**Background**

Small machine builders and workshops need a compact air-driven slide that moves tooling back and forth in a straight line between two adjustable end positions. We make automation components and will sell it from our catalogue, about 600 a year. We have a general machine shop with sheet-metal, welding and assembly bays. Castings, extrusions, mouldings, heat treatment, coatings, motors, bearings, seals and hardware come from outside suppliers.

**Goals**

- Travel 101.6 mm (4 in), carrying 20 kg at 200 mm/s. The payload's centre of mass may lie 50 mm above the middle of the tool face.
- Push with at least 392 N, twice the payload's weight, both ways at 0.55 MPa.
- Sink no more than 0.1 mm under the centred payload.
- Let the user move each end position by at least 10 mm. It should repeat within 0.05 mm while the supply holds within 0.05 MPa.
- Accept two position switches, added by the user and adjustable with the tooling in place.
- Run 20 double strokes a minute, one shift a day, without greasing.
- Works cost: at most US$450.

**Constraints**

- At most 410 mm long in every position, 135 mm wide and 55 mm high; at most 4.5 kg.
- Bolts down onto a flat, level machine bed with 5/16 in cap screws.
- Existing tooling plates need four 1/4-20 threads on 147.6 x 100 mm, and two 5/16 in dowel holes on the centre line, 147.6 mm apart.
- Filtered air, 0.69 MPa at most, through 1/8 NPT fittings. The air hoses must not move.
- The host machine supplies the four-way valve, dump valve, speed restrictors and guards.
- Indoors, 5 to 50 °C, with dust and fine chips.

## Design

**1. What the slide must bear**

- The payload and a saddle of about 1.85 kg weigh 21.85 x 9.81 = 214 N.
- At 200 mm/s they bring 21.85 x 0.2² / 2 = 0.44 J to each end stop.
- Twenty double strokes a minute, for 8 hours on 250 days, make 2.4 million a year. The stops are therefore a fatigue case.

**2. The saddle is the cylinder**

A separate 32 mm cylinder with a 12 mm rod pulls only 691 mm² x 0.55 = 380 N, so it would have to be a 40 mm one. Under the saddle, that leaves less than 15 mm of the height for its walls, the saddle and the tool threads.

I put the cylinders inside the saddle instead. Two fixed shafts guide it, and each carries a fixed piston. The reverse, a fixed body with moving shafts and plates, would sweep 368 + 102 = 470 mm, against 410 allowed.

**3. Two bores, so that the push is central**

One powered bore of equal area would be 41 mm across and push 25 mm off centre. Two bores of 31.79 mm around 19.05 mm shafts give 1,017 mm². At 0.55 MPa that is 560 N, or 480 N after an estimated 80 N of friction. Bores of 28.6 mm would leave 313 N, which is too little.

**4. Shafts sized by sag**

- The shafts are 19.05 mm, hardened and chromed, 50.8 mm apart, with an 8 mm air way.
- With free ends and the whole load at mid-span, they sag 214 x 292.1³ / (48 x 205,000 x 12,530) = 0.043 mm.
- Shafts of 15.9 mm would sag 0.092 mm and use up nearly the whole allowance.

**5. Air through the shafts**

Hoses on the saddle would move, so both air lines enter the shafts' near ends. The front shaft has a 3.2 mm hole on the near side of its piston, the rear shaft on the far side. Two 6 mm cross passages join the like chambers, so each line feeds both bores. The passages are drilled through side ports, which are then plugged.

The cost aim settles the shaft: one part serves both places, the rear one turned end for end. That makes one batch of 1,200 a year.

**6. Plain bushings, for length**

Two 3/4 in ball bushings take 82.6 mm in each bore. With travel, piston, caps and the same clearances, the saddle would grow to 232 mm and the slide to 422 mm.

Flanged bushings of oil-filled sintered bronze are 14.3 mm long and need no greasing. The saddle is then 177.8 mm long, and the piston's rings stay 6.1 mm clear of the bushings at both ends of travel, less the 0.7 mm by which a stop gives on arrival. The bushings' centres lie 143 mm apart.

On arrival, the payload's inertia of 1.7 kN acts 72 mm above the shafts, and the stop's 2.5 kN acts 8.7 mm above them. The difference is 101 N m. With the weight, that puts about 410 N on each bushing at the loaded end, or 1.6 MPa, which is low for this bronze: at 0.2 m/s it makes 0.32 MPa m/s, against about 1.75 allowed.

**7. Stops that give**

Each stop is a 1/2-20 screw with a 4 mm polyurethane pad of about 3,500 N/mm. At the highest pressure, the pad takes the 0.44 J and the thrust with 2.5 kN over 0.7 mm. For a bare steel stop I take 7.3 kN as a proof load, borne once.

The screws sit midway between the shafts and 8.7 mm above them. There the pad's flat face lands wholly on saddle metal. At shaft height it would overhang the mouths of both cap seats by about 1 mm.

**8. Plates that close the force loop**

The saddle pushes a plate outward, and the shafts hold it by retaining rings on its outer face. Steady thrust against a stop thus stays inside the slide. Set screws on shaft flats keep the plates from sliding inward.

The plates are 17.5 mm thick and 44.45 mm high, so wide tooling passes 1.6 mm above them. Plates and saddle are both 6061-T6, so the shaft spacing grows equally in both. With steel plates, 30 K would shift it by 0.018 mm, over half of the bushings' 0.03 mm play. A steel saddle would also weigh about 4.5 kg by itself.

**9. Switches beside the rear bore**

The rear piston carries a ferrite ring. A T-slot in the saddle's rear side holds two magnetic switches, which can be reached with the tooling on. The slot's floor is 4.3 mm from the magnet. Piston and saddle are aluminium, which lets the field through.

**Making 600 a year**

- **Saddle:** milled from flat bar, bored, honed right through and black anodised. An extrusion would save roughing, but the bores, seats, ports and threads would all remain.
- **Plates:** milled and reamed, with one outline for both. The near plate's set screws enter from the top, the far plate's from the foot.
- **Shafts:** bought gun-drilled, then turned, tapped, milled and cross drilled. Edges that seals climb on their way in are 30 degree ramps.
- **Pistons, caps, bushings, stop screws:** turned from bar. Each piston's grooves and bore are cut in one chucking, and so are each cap's, which keeps them concentric.
- **Bought:** nitrile seals with wipers against chips, retaining rings, pads, nuts, set screws, plugs, magnet strip and labels.

**Assembly and service**

1. Fit the seals to the pistons and the magnet to the rear one. Slide each piston on from the shaft end that has no air hole, between two rings.
2. Push both shafts into the greased saddle.
3. Press in the bushings with a tube, then fit the caps and their rings.
4. Fit the stops, pads and jam nuts to the plates.
5. Fit the far plate, its rings and its set screws, and plug the far shaft ends. Then fit the near plate, its rings and its set screws on a flat table.
6. Plug the side ports, test for leaks, set the stops, and add the labels.

A worn shaft seal comes out with its cap, once the plate on that side is off.

**Check against the brief**

- **Travel:** met, 101.6 mm with both stops backed off.
- **Payload and speed:** bearing loads are low; stopping 20 kg at 200 mm/s is to be tested. The host's restrictors must hold the speed, as double the speed brings four times the energy.
- **Thrust:** met by calculation, 480 N both ways against 392 N. Friction could double and still leave 400 N.
- **Sag:** met, about 0.04 mm at mid-travel, of 0.1 mm allowed.
- **End adjustment:** met, 12.7 mm at each end, where 10 mm is asked.
- **Repeatability:** to be tested. A change of 0.05 MPa moves the pad by 51 / 3,500 = 0.015 mm. But the thrust holds the pad in by 480 / 3,500 = 0.14 mm, so softening by a quarter would use up the 0.05 mm. The pad's creep and its stiffness from 5 to 50 °C must be worked out before release.
- **Switches:** room and access met; switching to be tested. Their leads travel with the saddle.
- **Duty without greasing:** to be tested.
- **Size:** met, 368 x 121 x 46 mm with the stops backed off, within 410 x 135 x 55 mm.
- **Mass:** met, 3.7 kg of at most 4.5 kg.
- **Bed, tooling and air connections:** they fit, and the air hoses stand still. The feet's hold on the bed is to be tested.
- **Dust and temperature:** wipers and nitrile seals are chosen for them; to be tested.
- **Cost:** not costed, so the US$450 isn't shown; bought parts, machining and assembly have yet to be added up. The shared shaft, plain bushings and built-in cylinders serve the aim.

Weak spots:

- The plate at the stop thread sees an estimated 80 MPa, against about 97 in fatigue. That and the foot joint need a test.
- If a pad is lost with its stop fully backed off, the cap noses, 2.6 mm proud, meet the plate before the saddle meets the 2.4 mm collar. A lost pad must be replaced at once. This stays open: the collars must become longer than the noses stand proud, and the plates move apart to keep the travel.
- The far set screws can be reached only with the slide off its bed. They push the shafts up while the near ones push down, which can tilt the shafts by 0.025 mm over their length.
- The gaps at the plates close to about 6 mm, and to under 4 mm at the cap noses, so the host must guard them.
- There is no brake. Without air, the saddle is free.

design.py (build123d, millimetres) builds the pieces and their assembly, and ends with product, the parts list, where each made piece names the folder of its shop programs. Its other words: bodies: what moves as one, the first standing still; joins: how the copies of a body hold; joints: a tree, each at 0 in the pose drawn; after: joints that move first; stops: copies that meet at the end of a range; order: each copy with the way it comes from, and how far; show: about six seconds of the product at work; stands: false if it is held, hung or bolted down; mounted: what a wall, door or bench holds; carries: the load of its use; yearly: how many are made in a year; spec: the ratings, loads, sizes and flows of such a product; drives: what moves each axis; tools: tool points with their payload; tolerances: datums, sizes and fits that matter, by piece.

FILE: design.py
"""Twin-shaft pneumatic saddle slide, 4 in travel. The guide shafts are the piston rods and the air lines."""
import math

from build123d import *

IN = 25.4
EDGE = 0.4  # edge break
THREAD_MOUTH = 0.2  # countersink beyond a thread's major diameter
LEAD_IN = 0.5  # 45 degree chamfer at bores and spigots
SEAL_RAMP = 30  # degrees; lead-in wherever a seal enters
DRILL_POINT = 118

# Layout
STROKE = 4 * IN
SPAN = 11.5 * IN  # between the plates
AXIS_Z = 15 / 16 * IN  # shafts above the feet
SHAFT_PITCH = 2 * IN
SHAFT_YS = (-SHAFT_PITCH / 2, SHAFT_PITCH / 2)  # front, rear
STOP_Z = 32.5

# Threads: major diameter, pitch, tap drill
UNC_1_4 = (1 / 4 * IN, IN / 20, 5.1)
UNF_3_8 = (3 / 8 * IN, IN / 24, 8.5)
UNF_1_2 = (1 / 2 * IN, IN / 20, 29 / 64 * IN)
PIPE_1_8 = (9.7, IN / 27, 11 / 32 * IN)  # 1/8-27 NPT taper port, ASME B1.20.1, 10.24 at its mouth; drawn plain at its small end

# Saddle
SADDLE_L, SADDLE_W, SADDLE_H = 7 * IN, 4.5 * IN, 1.75 * IN
TOOL_HOLES_X, TOOL_HOLES_Y = 147.6, 100  # 1/4-20 UNC for the user's tooling
TOOL_THREAD_DEPTH, TOOL_DRILL_DEPTH = 12.7, 16.5
DOWEL_D = 5 / 16 * IN  # for 5/16 in dowel pins, ASME B18.8.2
DOWEL_DRILL, DOWEL_DEPTH, DOWEL_DRILL_DEPTH = 7.7, 12, 13
PORT_PITCH = 129.4
PORT_THREAD_DEPTH, PORT_DRILL_DEPTH = 10, 11.7
PASSAGE_D, PASSAGE_END_Y = 6, 10  # cross passage from a side port into the rear bore

# Switch track in the saddle's rear side: a channel for the leads, and in its floor the T-slot of two cylinder switches
TRACK_L = 124  # between the centres of its round ends
CHANNEL_W, CHANNEL_DEPTH = 0.5 * IN, 7.5  # brings the switches to within 4.3 of the magnet
SLOT_MOUTH, SLOT_W, SLOT_LIP, SLOT_DEPTH = 5.2, 6.5, 1.2, 4.6  # for drop-in T-slot switches, type 8
SLOT_ENTRY_D = 8

# Cylinder bores; depths count from the saddle's end faces
BORE_D = 31.79  # 1-1/4 in, with room for the hard anodising
BORE_LIMITS = [-0.035, 0]  # as gauged after anodising; the bores take the coat
CAP_SEAT_D, CAP_SEAT_DEPTH = 1.5 * IN, 11.8
CAP_GROOVE_D, CAP_GROOVE_AT, CAP_GROOVE_W = 40.5, 3.6, 1.5  # for a 1-1/2 in internal ring, with its edge margin, ASME B18.27
GALLERY_D, GALLERY_TO = 35, 30.5  # takes the air from the cross passage, and leaves the piston seal no edge of it to climb
GALLERY_FROM = (SADDLE_L - PORT_PITCH) / 2  # the bushing's seat runs to the middle of the passage
GALLERY_RAMP_H, GALLERY_RAMP_L = 0.6, 1.6  # takes the piston seal into the bore
BORE_RAMP_L = 0.8

# End plates
PLATE_T, PLATE_W, PLATE_H = 11 / 16 * IN, 4.75 * IN, 1.75 * IN
FOOT_PITCH = 4 * IN
FOOT_HOLE_D, FOOT_CBORE_D, FOOT_CBORE_DEPTH = 11 / 32 * IN, 17 / 32 * IN, 8  # for 5/16 in cap screws, ASME B18.3
SHAFT_SEAT_D = 0.751 * IN  # slip fit on the shafts

# Shafts: one part, the rear one turned end for end; x = 0 at the piston
SHAFT_D = 3 / 4 * IN
AIR_WAY_D = 8  # gun-drilled through the soft core by the shafting's supplier
STUB = 11  # beyond each plate
SHAFT_RAMP_L = 1.5
SHAFT_GROOVE_D, SHAFT_GROOVE_W = 17.9, 1.2  # for a 3/4 in external ring, ASME B18.27
GROOVE_EDGE = 0.1  # edge break on a groove's loaded wall; the other wall, which the seals climb on their way in, is a ramp
AIR_HOLE_D, AIR_HOLE_AT = 3.2, 10.2
FLAT_L, FLAT_DEPTH = 8, 1 / 16 * IN  # seats of the set screws, with a seal ramp at each end
PLATE_OUT = SPAN / 2 + PLATE_T
PLATE_MID = SPAN / 2 + PLATE_T / 2
SHAFT_END = PLATE_OUT + STUB

# Seals, AS568 sizes: bore, cord
PISTON_SEAL = (26.64, 2.62)  # -121, four-lobed
PISTON_ORING = (18.77, 1.78)  # -018
CAP_ORING = (34.65, 1.78)  # -028
SEAL_GROOVE_W, ORING_GROOVE_W = 3.4, 2.4

# Shaft seal: a U-cup with a wiper lip on its back, for a 3/4 in rod in a 1 in groove
CUP_GROOVE_D, CUP_GROOVE_W, CUP_H = 1 * IN, 4.3, 5 / 32 * IN
CUP_BASE, CUP_HOLLOW_W, CUP_RELIEF = 1.8, 0.5, 0.25  # base, floor of the U, and the base's room to the shaft
LIP_T, LIP_BEVEL, LIP_PRESS = 0.8, 0.3, 0.2  # each lip, free, stands that far into what it presses on
WIPER_L, WIPER_TIP, WIPER_ROOT = 1.6, 0.4, 1.3

# Piston
PISTON_D, PISTON_L, PISTON_BORE = 31.3, 0.5 * IN, 19.1  # runs clear of the bore, also on worn bushings
PISTON_SEAL_D, PISTON_SEAL_AT = 27.1, 3  # groove floor, for a light squeeze of 11 percent
PISTON_ORING_D = 21.9
MAGNET_ID, MAGNET_T, MAGNET_W, MAGNET_AT = 24.4, 1 / 8 * IN, 3 / 16 * IN, -2.55  # on the rear piston
MAGNET_GROOVE_D, MAGNET_GROOVE_W = 24.3, 4.9

# End cap; z = 0 at the face of its nose
CAP_D, CAP_L = 38, 12.7
CAP_NOSE_D, CAP_NOSE_L = 28, 7.5  # the lugs of the cap ring pass over the nose while the pliers close it
CAP_BORE = 19.5
CAP_THROAT_D, CAP_THROAT_L = 7 / 8 * IN, 1.3  # round the wiper lip
CAP_POCKET_D, CAP_POCKET_DEPTH = 30, 1  # over the bushing's vent
CAP_ORING_D, CAP_ORING_AT = 35.3, 10.3

# Flanged bushings of oil-filled bronze, since two 3/4 in ball bushings (1-5/8 in long) would leave no room for the stroke
BUSHING_D = 31.81  # press fit: 0.02 in the bare bore, 0.045 in the anodised one
BUSHING_LIMITS = [-0.005, 0.015]  # of that seat, so that it is tight in every finished bore
BUSHING_BORE = 19.1  # closes to 19.08 as it is pressed in
BUSHING_L, BUSHING_RAMP_L = 9 / 16 * IN, 0.8
BUSHING_FLANGE_D, BUSHING_FLANGE_T = 37, 1.6  # stops on the floor of the cap seat
VENT_D, VENT_AT = 3, 0.5 * IN  # the air reaches the shaft seal by it, and doesn't blow the oil off the running face

# Tapered retaining rings: thickness, widest and narrowest section, height of the lugs, degrees between the lugs
SHAFT_RING = (1.07, 2.2, 1.3, 3.1, 24)
CAP_RING = (1.27, 3.3, 1.7, 4.6, 44)
PISTON_PLAY = 0.1  # to each ring
PISTON_RING_OUT = PISTON_L / 2 + PISTON_PLAY + SHAFT_RING[0]  # loaded wall of the grooves beside the piston
PLATE_RING_OUT = PLATE_OUT + SHAFT_RING[0]  # loaded wall of the grooves outside the plates
CAP_DEPTH = CAP_GROOVE_AT + CAP_RING[0] - CAP_NOSE_L  # of the nose below the end face; negative, as it stands out

# Stops; a head is a steel collar and the urethane pad on it
STOP_L, STOP_HEAD_D = 1.75 * IN, 5 / 8 * IN
STOP_HEAD_L = (SPAN - SADDLE_L - STROKE) / 2  # backed against the plates, the heads leave the full stroke
PAD_T, PAD_EDGE_R = 5 / 32 * IN, 1
PAD_STEM_D, PAD_STEM_L = 1 / 4 * IN, 5  # in a hole like the socket's pilot
PAD_BARB_D, PAD_BARB_L, PAD_TIP_D = 7.2, 1.8, 5.6
UNDERCUT_D, UNDERCUT_W = 7.5, 2  # the pad's barb snaps into it
STOP_SCREW_L, STOP_COLLAR_L = STOP_L - PAD_T, STOP_HEAD_L - PAD_T
STOP_RELIEF_D, STOP_RELIEF_W, STOP_RELIEF_R = 10.9, 2.5, 0.75
STOP_TAIL_CHAMFER = 1
STOP_KEY, STOP_KEY_DEPTH, STOP_PILOT_D, STOP_PILOT_DEPTH = 1 / 4 * IN, 6, 6.4, 8
NUT_AF, NUT_T = 3 / 4 * IN, 5 / 16 * IN
STOP_PITCH = UNF_1_2[1]
NEAR_TURNS, FAR_TURNS = 1.75, 3.25  # as set, counted from the backed-off place
STOP_TURNS = round((STOP_L - STOP_HEAD_L - PLATE_T - NUT_T) / STOP_PITCH)

# Set screws, plugs, labels
SET_SCREW_L, SET_SCREW_KEY, SET_SCREW_POINT = 1 / 2 * IN, 3 / 16 * IN, 1.5
SET_SCREW_OUT = SHAFT_D / 2 - FLAT_DEPTH + SET_SCREW_L  # from the axis to the socket end, with the point on the flat
PLUG_L, PLUG_KEY, PLUG_SUNK = 1 / 4 * IN, 3 / 16 * IN, 1.2  # flush taper plug, as it stands wrench-tight
LABEL_T, LABEL_H, LABEL_CORNER = 0.15, 3 / 4 * IN, 1.6
TYPE_LABEL_L, TYPE_LABEL_AT = 35, (-2, 9)  # along and above the middle of the saddle's side
STOCK_LABEL_L, STOCK_LABEL_AT = 43, (29, -11.5)

NEAR_STOP_X = SPAN / 2 - STOP_HEAD_L - NEAR_TURNS * STOP_PITCH
FAR_STOP_X = -(SPAN / 2 - STOP_HEAD_L - FAR_TURNS * STOP_PITCH)
SADDLE_X = NEAR_STOP_X - SADDLE_L / 2

BELOW = (Align.CENTER, Align.CENTER, Align.MAX)
ABOVE = (Align.CENTER, Align.CENTER, Align.MIN)


def ramp(length):
    """Rise of a seal lead-in of that length."""
    return length * math.tan(math.radians(SEAL_RAMP))


def ramp_length(rise):
    """Length of a seal lead-in of that rise."""
    return rise / ramp(1)


def point_length(d):
    """Length of a twist drill's point."""
    return d / 2 / math.tan(math.radians(DRILL_POINT / 2))


def turned(outline):
    """A body of revolution about z from (diameter, z) corners."""
    with BuildPart() as body:
        with BuildSketch(Plane.XZ):
            Polygon(*[(d / 2, z) for d, z in outline], align=None)
        revolve(axis=Axis.Z)
    return body.part


def blind_hole(d, depth, drill, drill_depth, mouth):
    """A tapped or reamed hole below z = 0, with its chamfer and the rest of the drilled hole."""
    return turned([(0, 0), (d + 2 * mouth, 0), (d, -mouth), (d, -depth), (drill, -depth), (drill, -drill_depth), (0, -drill_depth - point_length(drill))])


def bore_end():
    """One half of a cylinder bore below z = 0: cap seat, ring groove, bushing seat and air gallery, with a lead-in at each edge that a seal climbs."""
    step, groove_end = 2 * ramp(BORE_RAMP_L), CAP_GROOVE_AT + CAP_GROOVE_W
    return turned([
        (0, 0), (CAP_SEAT_D + step, 0), (CAP_SEAT_D, -BORE_RAMP_L),
        (CAP_SEAT_D, -CAP_GROOVE_AT), (CAP_GROOVE_D, -CAP_GROOVE_AT),
        (CAP_GROOVE_D, -groove_end), (CAP_SEAT_D + step, -groove_end), (CAP_SEAT_D, -groove_end - BORE_RAMP_L),
        (CAP_SEAT_D, -CAP_SEAT_DEPTH), (BORE_D + step, -CAP_SEAT_DEPTH), (BORE_D, -CAP_SEAT_DEPTH - BORE_RAMP_L),
        (BORE_D, -GALLERY_FROM), (GALLERY_D, -GALLERY_FROM), (GALLERY_D, -GALLERY_TO),
        (BORE_D + 2 * GALLERY_RAMP_H, -GALLERY_TO), (BORE_D, -GALLERY_TO - GALLERY_RAMP_L),
        (BORE_D, -SADDLE_L / 2), (0, -SADDLE_L / 2)])


def make_saddle():
    cylinder_half = bore_end()
    tool_thread = blind_hole(UNC_1_4[0], TOOL_THREAD_DEPTH, UNC_1_4[2], TOOL_DRILL_DEPTH, THREAD_MOUTH)
    dowel_hole = blind_hole(DOWEL_D, DOWEL_DEPTH, DOWEL_DRILL, DOWEL_DRILL_DEPTH, EDGE)
    port = blind_hole(PIPE_1_8[0], PORT_THREAD_DEPTH, PIPE_1_8[2], PORT_DRILL_DEPTH, THREAD_MOUTH)
    with BuildPart() as saddle:
        Box(SADDLE_L, SADDLE_W, SADDLE_H)
        chamfer(saddle.edges().filter_by(Axis.Z), EDGE)
        chamfer(saddle.edges().filter_by(Plane.XY), EDGE)
        for end in (Plane.YZ, Plane.YZ.rotated((0, 0, 180))):
            with Locations(end.offset(SADDLE_L / 2)), GridLocations(SHAFT_PITCH, 0, 2, 1):
                add(cylinder_half, mode=Mode.SUBTRACT)
        with Locations(Plane.XY.offset(SADDLE_H / 2)):
            with GridLocations(TOOL_HOLES_X, TOOL_HOLES_Y, 2, 2):
                add(tool_thread, mode=Mode.SUBTRACT)
            with GridLocations(TOOL_HOLES_X, 0, 2, 1):
                add(dowel_hole, mode=Mode.SUBTRACT)
        with Locations(Plane.XZ.offset(SADDLE_W / 2)), GridLocations(PORT_PITCH, 0, 2, 1):
            add(port, mode=Mode.SUBTRACT)
            Cylinder(PASSAGE_D / 2, SADDLE_W / 2 + PASSAGE_END_Y, align=BELOW, mode=Mode.SUBTRACT)
        rear = Plane.XZ.offset(-SADDLE_W / 2)
        with BuildSketch(rear):
            SlotCenterToCenter(TRACK_L, CHANNEL_W)
        extrude(amount=CHANNEL_DEPTH, mode=Mode.SUBTRACT)
        with BuildSketch(rear.offset(CHANNEL_DEPTH)):
            SlotCenterToCenter(TRACK_L, SLOT_MOUTH)
            Circle(SLOT_ENTRY_D / 2)
        extrude(amount=SLOT_DEPTH, mode=Mode.SUBTRACT)
        with BuildSketch(rear.offset(CHANNEL_DEPTH + SLOT_LIP)):
            SlotCenterToCenter(TRACK_L, SLOT_W)
        extrude(amount=SLOT_DEPTH - SLOT_LIP, mode=Mode.SUBTRACT)
    return saddle.part


def through_hole(d, length):
    """A hole along z through a plate of that thickness, chamfered at both mouths."""
    half = length / 2
    return turned([(0, half), (d + 2 * LEAD_IN, half), (d, half - LEAD_IN), (d, LEAD_IN - half), (d + 2 * LEAD_IN, -half), (0, -half)])


def end_plate(screw_face):
    """A plate whose set screws enter from that face; the origin is the middle of the foot."""
    seat, stop_thread = through_hole(SHAFT_SEAT_D, PLATE_T), through_hole(UNF_1_2[0], PLATE_T)
    with BuildPart() as plate:
        Box(PLATE_T, PLATE_W, PLATE_H, align=ABOVE)
        chamfer(plate.edges().filter_by(Axis.X), EDGE)
        chamfer(plate.edges().filter_by(Plane.YZ), EDGE)
        with Locations(Plane.YZ):
            with Locations(*[(y, AXIS_Z) for y in SHAFT_YS]):
                add(seat, mode=Mode.SUBTRACT)
            with Locations((0, STOP_Z)):
                add(stop_thread, mode=Mode.SUBTRACT)
        with Locations(Plane.XY.offset(PLATE_H)), GridLocations(0, FOOT_PITCH, 1, 2):
            CounterBoreHole(FOOT_HOLE_D / 2, FOOT_CBORE_D / 2, FOOT_CBORE_DEPTH)
        with Locations(screw_face), GridLocations(0, SHAFT_PITCH, 1, 2):
            CounterSinkHole(UNF_3_8[0] / 2, UNF_3_8[0] / 2 + THREAD_MOUTH, abs(screw_face.origin.Z - AXIS_Z), 90)
    return plate.part


def make_near_plate():
    return end_plate(Plane.XY.offset(PLATE_H))


def make_far_plate():
    return end_plate(Plane.XY.rotated((180, 0, 0)))  # set screws from below


def groove(d, floor_d, z0, z1):
    """Corners of a square groove in a face of diameter d."""
    return [(d, z0), (floor_d, z0), (floor_d, z1), (d, z1)]


def ring_groove(wall):
    """Corners of a shaft's ring groove, from its ramp outward to its loaded wall."""
    foot = wall - SHAFT_GROOVE_W
    return [(SHAFT_D, foot - ramp_length((SHAFT_D - SHAFT_GROOVE_D) / 2)), (SHAFT_GROOVE_D, foot), (SHAFT_GROOVE_D, wall),
            (SHAFT_D - 2 * GROOVE_EDGE, wall), (SHAFT_D, wall + GROOVE_EDGE)]


def make_shaft():
    """A hollow shaft along x, with a port in each end and a radial air hole on the +x side of the piston."""
    major, _, drill = PIPE_1_8
    thread_end, drill_end = SHAFT_END - PORT_THREAD_DEPTH, SHAFT_END - PORT_DRILL_DEPTH
    half = [*ring_groove(PISTON_RING_OUT), *ring_groove(PLATE_RING_OUT),
            (SHAFT_D, SHAFT_END - SHAFT_RAMP_L), (SHAFT_D - 2 * ramp(SHAFT_RAMP_L), SHAFT_END),
            (major + 2 * EDGE, SHAFT_END), (major, SHAFT_END - EDGE), (major, thread_end), (drill, thread_end), (drill, drill_end),
            (AIR_WAY_D, drill_end - point_length(drill - AIR_WAY_D))]
    tube = turned(half + [(d, -z) for d, z in half[::-1]])
    floor, rim = FLAT_L / 2, FLAT_L / 2 + ramp_length(2 * FLAT_DEPTH)
    with BuildPart() as rod:
        add(tube, rotation=(0, 90, 0))
        with BuildSketch(Plane.XZ):
            with PolarLocations(0, 2), Locations((PLATE_MID, SHAFT_D / 2 - FLAT_DEPTH)):
                Polygon((-floor, 0), (floor, 0), (rim, 2 * FLAT_DEPTH), (-rim, 2 * FLAT_DEPTH), align=None)
        extrude(amount=SHAFT_D / 2, both=True, mode=Mode.SUBTRACT)
        with Locations((AIR_HOLE_AT, 0, 0)):
            Cylinder(AIR_HOLE_D / 2, SHAFT_D, align=ABOVE, mode=Mode.SUBTRACT)
    return rod.part


def make_piston():
    half, seal, magnet, oring = PISTON_L / 2, SEAL_GROOVE_W / 2, MAGNET_GROOVE_W / 2, ORING_GROOVE_W / 2
    mouth = PISTON_BORE + 2 * ramp(BORE_RAMP_L)
    return turned([
        (mouth, -half), (PISTON_D - 2 * LEAD_IN, -half), (PISTON_D, LEAD_IN - half),
        *groove(PISTON_D, MAGNET_GROOVE_D, MAGNET_AT - magnet, MAGNET_AT + magnet),
        *groove(PISTON_D, PISTON_SEAL_D, PISTON_SEAL_AT - seal, PISTON_SEAL_AT + seal),
        (PISTON_D, half - LEAD_IN), (PISTON_D - 2 * LEAD_IN, half), (mouth, half), (PISTON_BORE, half - BORE_RAMP_L),
        *groove(PISTON_BORE, PISTON_ORING_D, oring, -oring), (PISTON_BORE, BORE_RAMP_L - half)])


def make_end_cap():
    oring, floor, seal_end = ORING_GROOVE_W / 2, CAP_L - CAP_POCKET_DEPTH, CAP_THROAT_L + CUP_GROOVE_W
    return turned([
        (CAP_THROAT_D + 2 * EDGE, 0), (CAP_NOSE_D - 2 * LEAD_IN, 0), (CAP_NOSE_D, LEAD_IN), (CAP_NOSE_D, CAP_NOSE_L), (CAP_D, CAP_NOSE_L),
        *groove(CAP_D, CAP_ORING_D, CAP_ORING_AT - oring, CAP_ORING_AT + oring),
        (CAP_D, CAP_L - EDGE), (CAP_D - 2 * EDGE, CAP_L), (CAP_POCKET_D + 2 * EDGE, CAP_L), (CAP_POCKET_D, CAP_L - EDGE),
        (CAP_POCKET_D, floor), (CAP_BORE + 2 * EDGE, floor), (CAP_BORE, floor - EDGE),
        (CAP_BORE, seal_end), (CUP_GROOVE_D, seal_end), (CUP_GROOVE_D, CAP_THROAT_L), (CAP_THROAT_D, CAP_THROAT_L), (CAP_THROAT_D, EDGE)])


def make_bushing():
    """z = 0 is the flange's face toward the cap."""
    sleeve = turned([
        (BUSHING_BORE + 2 * LEAD_IN, 0), (BUSHING_FLANGE_D - 2 * EDGE, 0), (BUSHING_FLANGE_D, EDGE),
        (BUSHING_FLANGE_D, BUSHING_FLANGE_T), (BUSHING_D, BUSHING_FLANGE_T),
        (BUSHING_D, BUSHING_L - BUSHING_RAMP_L), (BUSHING_D - 2 * ramp(BUSHING_RAMP_L), BUSHING_L),
        (BUSHING_BORE + 2 * LEAD_IN, BUSHING_L), (BUSHING_BORE, BUSHING_L - LEAD_IN), (BUSHING_BORE, LEAD_IN)])
    with BuildPart() as bushing:
        add(sleeve)
        with Locations((VENT_AT, 0, BUSHING_L)):
            Hole(VENT_D / 2)
    return bushing.part


def make_stop_screw():
    """z = 0 is the face that carries the pad."""
    d, pilot_tip = UNF_1_2[0], STOP_PILOT_DEPTH + point_length(STOP_PILOT_D)
    blank = turned([
        (0, pilot_tip), (STOP_PILOT_D, STOP_PILOT_DEPTH), *groove(STOP_PILOT_D, UNDERCUT_D, PAD_STEM_L + UNDERCUT_W, PAD_STEM_L),
        (STOP_PILOT_D, LEAD_IN), (STOP_PILOT_D + 2 * LEAD_IN, 0),
        (STOP_HEAD_D - 2 * EDGE, 0), (STOP_HEAD_D, EDGE), (STOP_HEAD_D, STOP_COLLAR_L - EDGE), (STOP_HEAD_D - 2 * EDGE, STOP_COLLAR_L),
        (STOP_RELIEF_D, STOP_COLLAR_L), (STOP_RELIEF_D, STOP_COLLAR_L + STOP_RELIEF_W), (d, STOP_COLLAR_L + STOP_RELIEF_W),
        (d, STOP_SCREW_L - STOP_TAIL_CHAMFER), (d - 2 * STOP_TAIL_CHAMFER, STOP_SCREW_L),
        (STOP_PILOT_D, STOP_SCREW_L), (STOP_PILOT_D, STOP_SCREW_L - STOP_PILOT_DEPTH), (0, STOP_SCREW_L - pilot_tip)])
    with BuildPart() as screw:
        add(blank)
        fillet([e for e in screw.edges().filter_by(GeomType.CIRCLE) if math.isclose(2 * e.radius, STOP_RELIEF_D)], STOP_RELIEF_R)
        with BuildSketch(Plane.XY.offset(STOP_SCREW_L)):
            RegularPolygon(STOP_KEY / 2, 6, major_radius=False)
        extrude(amount=-STOP_KEY_DEPTH, mode=Mode.SUBTRACT)
    return screw.part


# Bought parts
def make_stop_pad():
    """z = 0 is the face that the saddle meets."""
    barb = PAD_T + PAD_STEM_L
    stem = turned([(0, PAD_T), (PAD_STEM_D, PAD_T), (PAD_STEM_D, barb), (PAD_BARB_D, barb), (PAD_TIP_D, barb + PAD_BARB_L), (0, barb + PAD_BARB_L)])
    with BuildPart() as pad:
        Cylinder(STOP_HEAD_D / 2, PAD_T, align=ABOVE)
        fillet(pad.edges().sort_by(Axis.Z)[0], PAD_EDGE_R)
        add(stem)
    return pad.part


def make_jam_nut():
    d, corners = UNF_1_2[0], NUT_AF / math.cos(math.radians(30))
    crown = ramp((corners - NUT_AF) / 2 + EDGE)
    envelope = turned([(d, 0), (NUT_AF - EDGE, 0), (corners + EDGE, crown), (corners + EDGE, NUT_T - crown), (NUT_AF - EDGE, NUT_T), (d, NUT_T)])
    with BuildPart() as nut:
        with BuildSketch():
            RegularPolygon(NUT_AF / 2, 6, major_radius=False)
        extrude(amount=NUT_T)
        add(envelope, mode=Mode.INTERSECT)
    return nut.part


def socket_screw(d, length, key, tip):
    """A headless screw below z = 0."""
    with BuildPart() as screw:
        Cylinder(d / 2, length, align=BELOW)
        chamfer(screw.edges().filter_by(GeomType.CIRCLE).sort_by(Axis.Z)[0], tip)
        chamfer(screw.edges().filter_by(GeomType.CIRCLE).sort_by(Axis.Z)[-1], EDGE)
        with BuildSketch():
            RegularPolygon(key / 2, 6, major_radius=False)
        extrude(amount=-min(key, length / 2), mode=Mode.SUBTRACT)
    return screw.part


def make_set_screw():
    return socket_screw(UNF_3_8[0], SET_SCREW_L, SET_SCREW_KEY, SET_SCREW_POINT)


def make_pipe_plug():
    return socket_screw(PIPE_1_8[0], PLUG_L, PLUG_KEY, LEAD_IN)


def lugged_ring(groove_d, thickness, widest, narrowest, lug, spread, side):
    """A tapered retaining ring as it sits in its groove, with lugs for the pliers; side is 1 on a shaft and -1 in a bore."""
    r = groove_d / 2
    eye, eye_circle = lug / 2 + 0.1, r + side * (lug / 2 - 0.1)
    with BuildPart() as ring:
        with BuildSketch():
            if side < 0:
                Circle(r)
            with Locations((0, side * (widest - narrowest) / 2)):
                Circle(r + side * (widest + narrowest) / 2, mode=Mode.ADD if side > 0 else Mode.SUBTRACT)
            with PolarLocations(eye_circle, 2, -90 - spread / 2, 2 * spread):
                Circle(eye)
                Circle(0.4 * eye, mode=Mode.SUBTRACT)
            Circle(r, mode=Mode.SUBTRACT if side > 0 else Mode.INTERSECT)
            with Locations((0, -r)):
                Rectangle(2 * eye_circle * math.sin(math.radians(spread / 2)) - 1.6 * eye, 3 * lug, mode=Mode.SUBTRACT)
        extrude(amount=thickness)
    return ring.part


def make_shaft_ring():
    return lugged_ring(SHAFT_GROOVE_D, *SHAFT_RING, 1)


def make_cap_ring():
    return lugged_ring(CAP_GROOVE_D, *CAP_RING, -1)


def make_magnet():
    """A strip laid round the piston; its ends leave a gap at the bottom."""
    with BuildPart() as magnet:
        with BuildSketch():
            Circle(MAGNET_ID / 2 + MAGNET_T)
            Circle(MAGNET_ID / 2, mode=Mode.SUBTRACT)
            with Locations((0, -MAGNET_ID / 2)):
                Rectangle(1, MAGNET_ID, mode=Mode.SUBTRACT)
        extrude(amount=MAGNET_W / 2, both=True)
    return magnet.part


def make_shaft_seal():
    """At its free size; z = 0 is the back of the cup, the wiper lies below it and the lips face the air."""
    inner, outer, middle = SHAFT_D - 2 * LIP_PRESS, CUP_GROOVE_D + 2 * LIP_PRESS, (SHAFT_D + CUP_GROOVE_D) / 2
    relief, edge = SHAFT_D + 2 * CUP_RELIEF, CUP_H - LIP_BEVEL
    return turned([
        (inner, -WIPER_L), (inner + 2 * WIPER_TIP, -WIPER_L), (SHAFT_D + 2 * WIPER_ROOT, 0), (CUP_GROOVE_D, 0), (CUP_GROOVE_D, CUP_BASE),
        (outer, edge), (outer - 2 * LIP_BEVEL, CUP_H), (outer - 2 * LIP_T, CUP_H), (middle + CUP_HOLLOW_W, CUP_BASE),
        (middle - CUP_HOLLOW_W, CUP_BASE), (inner + 2 * LIP_T, CUP_H), (inner + 2 * LIP_BEVEL, CUP_H), (inner, edge),
        (relief, CUP_BASE), (relief, 0)])


def make_oring(bore, cord):
    with BuildPart() as ring:
        Torus((bore + cord) / 2, cord / 2)
    return ring.part


def make_lobed_ring(bore, cord):
    """A four-lobed seal at its free size."""
    lobe = cord / 5
    with BuildPart() as ring:
        with BuildSketch(Plane.XZ):
            with Locations(((bore + cord) / 2, 0)):
                Rectangle(cord - 1.4 * lobe, cord - 1.4 * lobe)
                with GridLocations(cord - 2 * lobe, cord - 2 * lobe, 2, 2):
                    Circle(lobe)
        revolve(axis=Axis.Z)
    return ring.part


def make_label(length):
    with BuildPart() as label:
        with BuildSketch():
            RectangleRounded(length, LABEL_H, LABEL_CORNER)
        extrude(amount=LABEL_T)
    return label.part


def along_x(x, y, z, way=1):
    """A piece's z along +x or -x, its y upward."""
    return Location(Plane((x, y, z), x_dir=(0, way, 0), z_dir=(way, 0, 0)))


def in_bore_ends(depth):
    """The four bore ends, near pair first, at that depth; the piece's z points into the saddle."""
    return [along_x(SADDLE_X + end * (SADDLE_L / 2 - depth), y, AXIS_Z, -end) for end in (1, -1) for y in SHAFT_YS]


def on_shafts(x, way=1):
    return [along_x(x, y, AXIS_Z, way) for y in SHAFT_YS]


def on_stops(depth):
    """The near and the far stop, that far behind their faces; the piece's z points outward."""
    return [along_x(x + way * depth, 0, STOP_Z, way) for x, way in ((NEAR_STOP_X, 1), (FAR_STOP_X, -1))]


def on_side(x, z, depth=0.0):
    """On the saddle's port side; the piece's z points outward."""
    return Location(Plane((SADDLE_X + x, depth - SADDLE_W / 2, AXIS_Z + z), x_dir=(1, 0, 0), z_dir=(0, -1, 0)))


if __name__ == "__main__":
    shaft, piston, end_cap, stop_screw, bushing = make_shaft(), make_piston(), make_end_cap(), make_stop_screw(), make_bushing()
    jam_nut, set_screw, plug, stop_pad = make_jam_nut(), make_set_screw(), make_pipe_plug(), make_stop_pad()
    shaft_ring, cap_ring = make_shaft_ring(), make_cap_ring()
    piston_seal, shaft_seal = make_lobed_ring(*PISTON_SEAL), make_shaft_seal()
    piston_oring, cap_oring = make_oring(*PISTON_ORING), make_oring(*CAP_ORING)
    assembly = Compound(children=[
        Pos(PLATE_MID, 0, 0) * make_near_plate(),  # Near plate-1
        Pos(-PLATE_MID, 0, 0) * make_far_plate(),  # Far plate-1
        Pos(0, SHAFT_YS[0], AXIS_Z) * shaft,  # Front shaft-1
        Pos(0, SHAFT_YS[1], AXIS_Z) * Rot(0, 180, 0) * shaft,  # Rear shaft-1
        *[at * piston for at in on_shafts(0)],  # Piston
        *[at * piston_seal for at in on_shafts(PISTON_SEAL_AT)],  # Piston seal
        *[at * piston_oring for at in on_shafts(0)],  # Piston O-ring
        along_x(MAGNET_AT, SHAFT_YS[1], AXIS_Z) * make_magnet(),  # Magnet-1
        *[at * shaft_ring for at in on_shafts(-PISTON_RING_OUT) + on_shafts(PISTON_RING_OUT, -1) + on_shafts(PLATE_RING_OUT, -1) + on_shafts(-PLATE_RING_OUT)],  # Shaft ring
        *[Pos(PLATE_MID, y, AXIS_Z + SET_SCREW_OUT) * set_screw for y in SHAFT_YS],  # Set screw
        *[Pos(-PLATE_MID, y, AXIS_Z - SET_SCREW_OUT) * Rot(180, 0, 0) * set_screw for y in SHAFT_YS],  # Set screw
        *[at * plug for at in on_shafts(PLUG_SUNK - SHAFT_END, -1) + [on_side(end * PORT_PITCH / 2, 0, PLUG_SUNK) for end in (1, -1)]],  # Pipe plug
        Pos(SADDLE_X, 0, AXIS_Z) * make_saddle(),  # Saddle-1
        *[at * bushing for at in in_bore_ends(CAP_SEAT_DEPTH - BUSHING_FLANGE_T)],  # Bushing
        *[at * end_cap for at in in_bore_ends(CAP_DEPTH)],  # End cap
        *[at * shaft_seal for at in in_bore_ends(CAP_DEPTH + CAP_THROAT_L)],  # Shaft seal
        *[at * cap_oring for at in in_bore_ends(CAP_DEPTH + CAP_ORING_AT)],  # Cap O-ring
        *[at * cap_ring for at in in_bore_ends(CAP_GROOVE_AT)],  # Cap ring
        *[at * stop_screw for at in on_stops(PAD_T)],  # Stop screw
        *[at * stop_pad for at in on_stops(0)],  # Stop pad
        *[along_x(end * PLATE_OUT, 0, STOP_Z, end) * jam_nut for end in (1, -1)],  # Jam nut
        on_side(*TYPE_LABEL_AT) * make_label(TYPE_LABEL_L),  # Type label-1
        on_side(*STOCK_LABEL_AT) * make_label(STOCK_LABEL_L),  # Stock label-1
    ])


def copies(name, *numbers):
    return [f"{name}-{n}" for n in numbers]


def thread(kind, male, start, end):
    return {"male": male, "d": kind[0], "pitch": kind[1], "from": list(start), "to": list(end)}


def put(names, way, travel):
    return {"put": names, "from": way, "travel": travel}


def piston_rod(n, rod, way, first_ring, second_ring, *extras):
    """Piston n with its seals, slid on from the end that has no air hole to pass, between two rings."""
    return {"group": f"rod {n}", "steps": [
        {"group": f"piston {n}", "steps": [
            {"put": [f"Piston-{n}"]}, put([f"Piston O-ring-{n}"], NEAR, 15), put([f"Piston seal-{n}"], NEAR, 15), *extras]},
        {"put": [rod]}, put([first_ring], way, 190), put([f"@piston {n}"], way, 190), put([second_ring], way, 190)]}


def bore_closing(n, way, travel):
    """Bore end n: over the shaft's end go the bushing, pressed home with a tube, then the greased cap and its ring."""
    back = [-v for v in way]
    return [
        put([f"Bushing-{n}"], way, travel),
        {"group": f"cap {n}", "steps": [{"put": [f"End cap-{n}"]}, put([f"Shaft seal-{n}"], way, 12), put([f"Cap O-ring-{n}"], back, 12)]},
        put([f"@cap {n}"], way, travel), put([f"Cap ring-{n}"], way, travel)]


def stop_joints(side, n, way, x, turns, plate):
    """A stop screw in its plate, and its jam nut: run back before the screw goes in, and run down after it has been backed off."""
    backed, room, off = 360 * turns, 360 * (STOP_TURNS - turns), 360 * math.ceil(NUT_T / STOP_PITCH)
    common = {"type": "screw", "pitch": STOP_PITCH, "at": [x, 0, STOP_Z], "axis": way, "holds_by": [f"Jam nut-{n}", plate]}
    return [{"name": f"{side} stop", "on": "frame", "moves": f"{side} stop", "range": [-room, backed], "after": {f"{side} nut": room, "slide": -STROKE / 2}, **common},
            {"name": f"{side} nut", "on": f"{side} stop", "moves": f"{side} nut", "range": [-backed, room + off], "after": {f"{side} stop": backed}, "comes_out": True, **common}]


NEAR, FAR, UP, DOWN, FRONT = [1, 0, 0], [-1, 0, 0], [0, 0, 1], [0, 0, -1], [0, -1, 0]
ALL_FOUR = (1, 2, 3, 4)
SLIDE_NEAR = NEAR_TURNS * STOP_PITCH  # ends of the travel, with both stops backed off
SLIDE_FAR = SLIDE_NEAR - STROKE
SET_TRAVEL = NEAR_STOP_X - FAR_STOP_X - SADDLE_L  # between the stops as they are set
WORKING_MPA, HIGHEST_MPA = 0.55, 0.69
PISTON_AREA = 2 * math.pi / 4 * (BORE_D ** 2 - SHAFT_D ** 2)
FRICTION = 80  # N, an estimate: 33 at the two piston seals, 22 at the four lip seals, 25 at the loaded bushings
THRUST, PEAK_THRUST = (round(mpa * PISTON_AREA - FRICTION) for mpa in (WORKING_MPA, HIGHEST_MPA))
PAYLOAD_KG, SPEED = 20, 200
SADDLE_KG, PAD_RATE = 1.85, 3500  # PAD_RATE in N/mm, an estimate for 95 Shore A
ARRIVAL = (PAYLOAD_KG + SADDLE_KG) * SPEED ** 2 / 2000  # N mm that a pad takes up at each end of the stroke
KNOCK = round(PEAK_THRUST + math.sqrt(PEAK_THRUST ** 2 + 2 * PAD_RATE * ARRIVAL), -2)  # 2.5 kN, under which the pad gives 0.7; the shafts share it between both plates
CRASH = 7300  # N, the proof load: a stop bears it once, as when its pad is lost, and is then set anew
STOP_THREAD = thread(UNF_1_2, False, (-PLATE_T / 2, 0, STOP_Z), (PLATE_T / 2, 0, STOP_Z))
SHAFT_PORTS = [thread(PIPE_1_8, False, (end, 0, 0), (end - way * PORT_THREAD_DEPTH, 0, 0)) for end, way in ((SHAFT_END, 1), (-SHAFT_END, -1))]
SIDE_PORTS = [thread(PIPE_1_8, False, (x, -SADDLE_W / 2, 0), (x, PORT_THREAD_DEPTH - SADDLE_W / 2, 0)) for x in (-PORT_PITCH / 2, PORT_PITCH / 2)]
TOOL_THREADS = [thread(UNC_1_4, False, (x, y, SADDLE_H / 2), (x, y, SADDLE_H / 2 - TOOL_THREAD_DEPTH))
                for x in (-TOOL_HOLES_X / 2, TOOL_HOLES_X / 2) for y in (-TOOL_HOLES_Y / 2, TOOL_HOLES_Y / 2)]
SHAFT = {"folder": "shaft", "material": "hardened shaft steel", "finish": "chrome", "threads": SHAFT_PORTS}
SPRING_STEEL = {"material": "spring steel", "finish": "blackened steel", "flexible": True}
NITRILE = {"material": "rubber NBR", "finish": "black rubber"}

# Supply: compressed air from the host machine's four-way valve, into the 1/8 NPT ports at the shafts' near ends.
# A one-way restrictor in each of the host's lines throttles the exhaust, and so sets the speed.
# Front shaft -> radial hole -> near chamber -> cross passage -> rear near chamber: the saddle goes to the near stop.
# Rear shaft -> radial hole -> far chamber -> cross passage -> front far chamber: the saddle goes to the far stop.
# The slide has no electrics. The rear piston's magnet gives over 5 mT at the user's two switches (3 mT types) in the switch track.
# The bushings carry their own oil, and bores and seals are greased for life.
# The host guards the gaps between saddle and plates, which close to 6 mm.
product = {
    "name": "Twin-shaft pneumatic saddle slide, 4 in travel",
    "yearly": 600,
    "pieces": {
        "Saddle": {"folder": "saddle", "material": "aluminium 6061-T6", "finish": "black anodised", "threads": SIDE_PORTS + TOOL_THREADS},
        "Near plate": {"folder": "near_plate", "material": "aluminium 6061-T6", "finish": "aluminium", "threads": [
            STOP_THREAD, *[thread(UNF_3_8, False, (0, y, PLATE_H), (0, y, AXIS_Z + SHAFT_D / 2)) for y in SHAFT_YS]]},
        "Far plate": {"folder": "far_plate", "material": "aluminium 6061-T6", "finish": "aluminium", "threads": [
            STOP_THREAD, *[thread(UNF_3_8, False, (0, y, 0), (0, y, AXIS_Z - SHAFT_D / 2)) for y in SHAFT_YS]]},
        "Front shaft": SHAFT,
        "Rear shaft": SHAFT,
        "Piston": {"folder": "piston", "material": "aluminium 6061-T6", "finish": "aluminium"},
        "End cap": {"folder": "end_cap", "material": "aluminium 6061-T6", "finish": "black anodised"},
        "Bushing": {"folder": "bushing", "material": "sintered bronze", "finish": "bronze"},  # SAE 841, oil-impregnated
        "Stop screw": {"folder": "stop_screw", "material": "alloy steel 42CrMo4", "finish": "blackened steel", "threads": [
            thread(UNF_1_2, True, (0, 0, STOP_COLLAR_L + STOP_RELIEF_W), (0, 0, STOP_SCREW_L))]},
        "Stop pad": {"bought": "push-in stem bumper 5/8 x 5/32 in, polyurethane 95 Shore A", "material": "TPU", "finish": "black rubber"},
        "Jam nut": {"bought": "hex jam nut 1/2-20 UNF, ASME B18.2.2", "material": "steel", "finish": "blackened steel", "threads": [thread(UNF_1_2, False, (0, 0, 0), (0, 0, NUT_T))]},
        "Set screw": {"bought": "socket set screw 3/8-24 UNF x 1/2, ASME B18.3, with locking patch", "material": "steel", "finish": "blackened steel", "threads": [thread(UNF_3_8, True, (0, 0, 0), (0, 0, -SET_SCREW_L))]},
        "Pipe plug": {"bought": "flush socket taper pipe plug 1/8-27 NPTF, with thread sealant", "material": "steel", "finish": "blackened steel", "threads": [thread(PIPE_1_8, True, (0, 0, 0), (0, 0, -PLUG_L))]},
        "Cap ring": {"bought": "retaining ring, internal, 1-1/2 in, ASME B18.27", **SPRING_STEEL},
        "Shaft ring": {"bought": "retaining ring, external, 3/4 in, ASME B18.27", **SPRING_STEEL},
        "Piston seal": {"bought": "four-lobed seal AS568-121, NBR 70", **NITRILE},
        "Shaft seal": {"bought": "pneumatic rod lip seal with wiper 3/4 x 1 x 5/32 in, NBR 80", **NITRILE},
        "Piston O-ring": {"bought": "ORING {}x{}".format(*PISTON_ORING), **NITRILE},
        "Cap O-ring": {"bought": "ORING {}x{}".format(*CAP_ORING), **NITRILE},
        "Magnet": {"bought": "rubber-bonded ferrite magnet strip 3/16 x 1/8 in, poles on its edges", "material": "rubber NBR", "finish": "dark brown plastic", "grams": 4.7},  # mostly ferrite powder
        "Type label": {"bought": "self-adhesive polyester label 35 x 19", "material": "PET", "finish": "white plastic"},
        "Stock label": {"bought": "self-adhesive polyester label 43 x 19", "material": "PET", "finish": "#f6f3d8 plastic"},
    },
    "tolerances": {  # the bushings' press fit
        "Saddle": {"features": [{"at": [end * (SADDLE_L - CAP_SEAT_DEPTH - GALLERY_FROM) / 2, y, 0], "d": BORE_D, "size": BORE_LIMITS} for end in (1, -1) for y in SHAFT_YS]},
        "Bushing": {"features": [{"at": [0, BUSHING_D / 2, BUSHING_L / 2], "size": BUSHING_LIMITS}]},
    },
    "bodies": {
        "frame": ["Near plate-1", "Far plate-1", "Front shaft-1", "Rear shaft-1"],
        "saddle": ["Saddle-1", "Type label-1", "Stock label-1", *copies("Pipe plug", 3, 4),
                   *[c for name in ("Bushing", "End cap", "Shaft seal", "Cap O-ring", "Cap ring") for c in copies(name, *ALL_FOUR)]],
        "near stop": ["Stop screw-1", "Stop pad-1"], "near nut": ["Jam nut-1"], "far stop": ["Stop screw-2", "Stop pad-2"], "far nut": ["Jam nut-2"],
    },
    "joins": [
        *[[ring, "Front shaft-1", "snap"] for ring in copies("Shaft ring", 1, 3, 5, 7)],
        *[[ring, "Rear shaft-1", "snap"] for ring in copies("Shaft ring", 2, 4, 6, 8)],
        *[[f"Bushing-{n}", "Saddle-1", "press"] for n in ALL_FOUR],
        *[[f"Cap ring-{n}", "Saddle-1", "snap"] for n in ALL_FOUR],
        *[[f"Stop pad-{n}", f"Stop screw-{n}", "snap"] for n in (1, 2)],
        ["Magnet-1", "Piston-2", "glue"],
        ["Type label-1", "Saddle-1", "glue"], ["Stock label-1", "Saddle-1", "glue"],
    ],
    "joints": [
        {"name": "slide", "type": "slide", "on": "frame", "moves": "saddle", "at": [SADDLE_X, 0, AXIS_Z], "axis": NEAR, "range": [SLIDE_FAR, SLIDE_NEAR],
         "after": {"near stop": 360 * NEAR_TURNS, "far stop": 360 * FAR_TURNS}},
        *stop_joints("near", 1, NEAR, PLATE_MID, NEAR_TURNS, "Near plate-1"),
        *stop_joints("far", 2, FAR, -PLATE_MID, FAR_TURNS, "Far plate-1"),
    ],
    "stops": [{"joint": "slide", "at": SLIDE_NEAR, "between": ["Saddle-1", "Stop pad-1"]},
              {"joint": "slide", "at": SLIDE_FAR, "between": ["Saddle-1", "Stop pad-2"]}],
    "drives": [{"joint": "slide", "by": ["Piston-1", "Saddle-1"], "rated": THRUST, "peak": PEAK_THRUST, "speed": SPEED, "brake": False}],  # both pistons drive
    "tools": [{"on": "Saddle-1", "at": [SADDLE_X, 0, AXIS_Z + SADDLE_H / 2], "payload_kg": PAYLOAD_KG}],
    "order": [
        {"put": ["Saddle-1"]},
        piston_rod(1, "Front shaft-1", FAR, "Shaft ring-3", "Shaft ring-1"), put(["@rod 1"], FAR, 230),
        piston_rod(2, "Rear shaft-1", NEAR, "Shaft ring-2", "Shaft ring-4", put(["Magnet-1"], FAR, 15)), put(["@rod 2"], FAR, 230),
        *bore_closing(1, NEAR, 80), *bore_closing(2, NEAR, 80), *bore_closing(3, FAR, 170), *bore_closing(4, FAR, 170),
        {"group": "far end", "steps": [{"put": ["Far plate-1"]}, put(["Stop screw-2"], NEAR, 45), put(["Stop pad-2"], NEAR, 15), put(["Jam nut-2"], FAR, 25)]},
        put(["@far end"], FAR, 45), put(copies("Shaft ring", 7, 8), FAR, 25), put(copies("Set screw", 3, 4), DOWN, 20), put(copies("Pipe plug", 1, 2), FAR, 25),
        {"group": "near end", "steps": [{"put": ["Near plate-1"]}, put(["Stop screw-1"], FAR, 45), put(["Stop pad-1"], FAR, 15), put(["Jam nut-1"], NEAR, 25)]},
        put(["@near end"], NEAR, 45), put(copies("Shaft ring", 5, 6), NEAR, 25), put(copies("Set screw", 1, 2), UP, 20),
        put(copies("Pipe plug", 3, 4), FRONT, 20), put(["Type label-1", "Stock label-1"], FRONT, 15),
    ],
    "show": [
        {"move": {"slide": -SET_TRAVEL}, "seconds": 0.8}, {"move": {"slide": 0}, "seconds": 0.8},
        {"move": {"near nut": 90, "far nut": 90}, "seconds": 0.3},
        {"move": {"near stop": 360 * NEAR_TURNS, "far stop": 360 * FAR_TURNS}, "seconds": 0.8},
        {"move": {"near nut": -360 * NEAR_TURNS, "far nut": -360 * FAR_TURNS}, "seconds": 0.6},
        {"move": {"slide": SLIDE_FAR}, "seconds": 0.8}, {"move": {"slide": SLIDE_NEAR}, "seconds": 0.8},
        {"move": {"slide": SLIDE_FAR}, "seconds": 0.8}, {"move": {"slide": SLIDE_NEAR}, "seconds": 0.8},
    ],
    "carries": [{"on": ["Saddle-1"], "newtons": round(PAYLOAD_KG * 9.81)}],
    "stands": False,
    "mounted": ["Near plate-1", "Far plate-1"],
    "spec": {
        "size": [2 * STOP_L + NEAR_STOP_X - FAR_STOP_X, PLATE_W, AXIS_Z + SADDLE_H / 2],
        "grams": 3700,
        "mates": [["Front shaft-1", "1/8 NPT"], ["Rear shaft-1", "1/8 NPT"], ["Saddle-1", "1/4-20"]],
        "work": [{"drive": "slide", "by": "fluid", "out": "slide", "travel": STROKE, "newtons": 2 * round(PAYLOAD_KG * 9.81), "rated": THRUST}],
        "loads": [{"in": "Saddle-1", "bar": 10 * HIGHEST_MPA}, {"joint": "slide", "newtons": round(HIGHEST_MPA * PISTON_AREA)},
                  *[{"on": f"{name}-{n}", "newtons": newtons, "way": way, "at": [x + way[0] * depth, 0, STOP_Z]}
                    for name, newtons, depth in (("Stop pad", KNOCK, 0), ("Stop screw", CRASH, PAD_T))
                    for n, way, x in ((1, NEAR, NEAR_STOP_X), (2, FAR, FAR_STOP_X))]],
        # Each line fills two closed chambers and vents by the port that fed it; "out" lies in their cross passage
        "flows": [{"of": "air", "bar": 10 * HIGHEST_MPA, "bore": 3,
                   "in": [SHAFT_END - 2, y, AXIS_Z], "out": [SADDLE_X + end * PORT_PITCH / 2, -math.copysign(5, y), AXIS_Z]} for y, end in zip(SHAFT_YS, (1, -1))],
    },
}
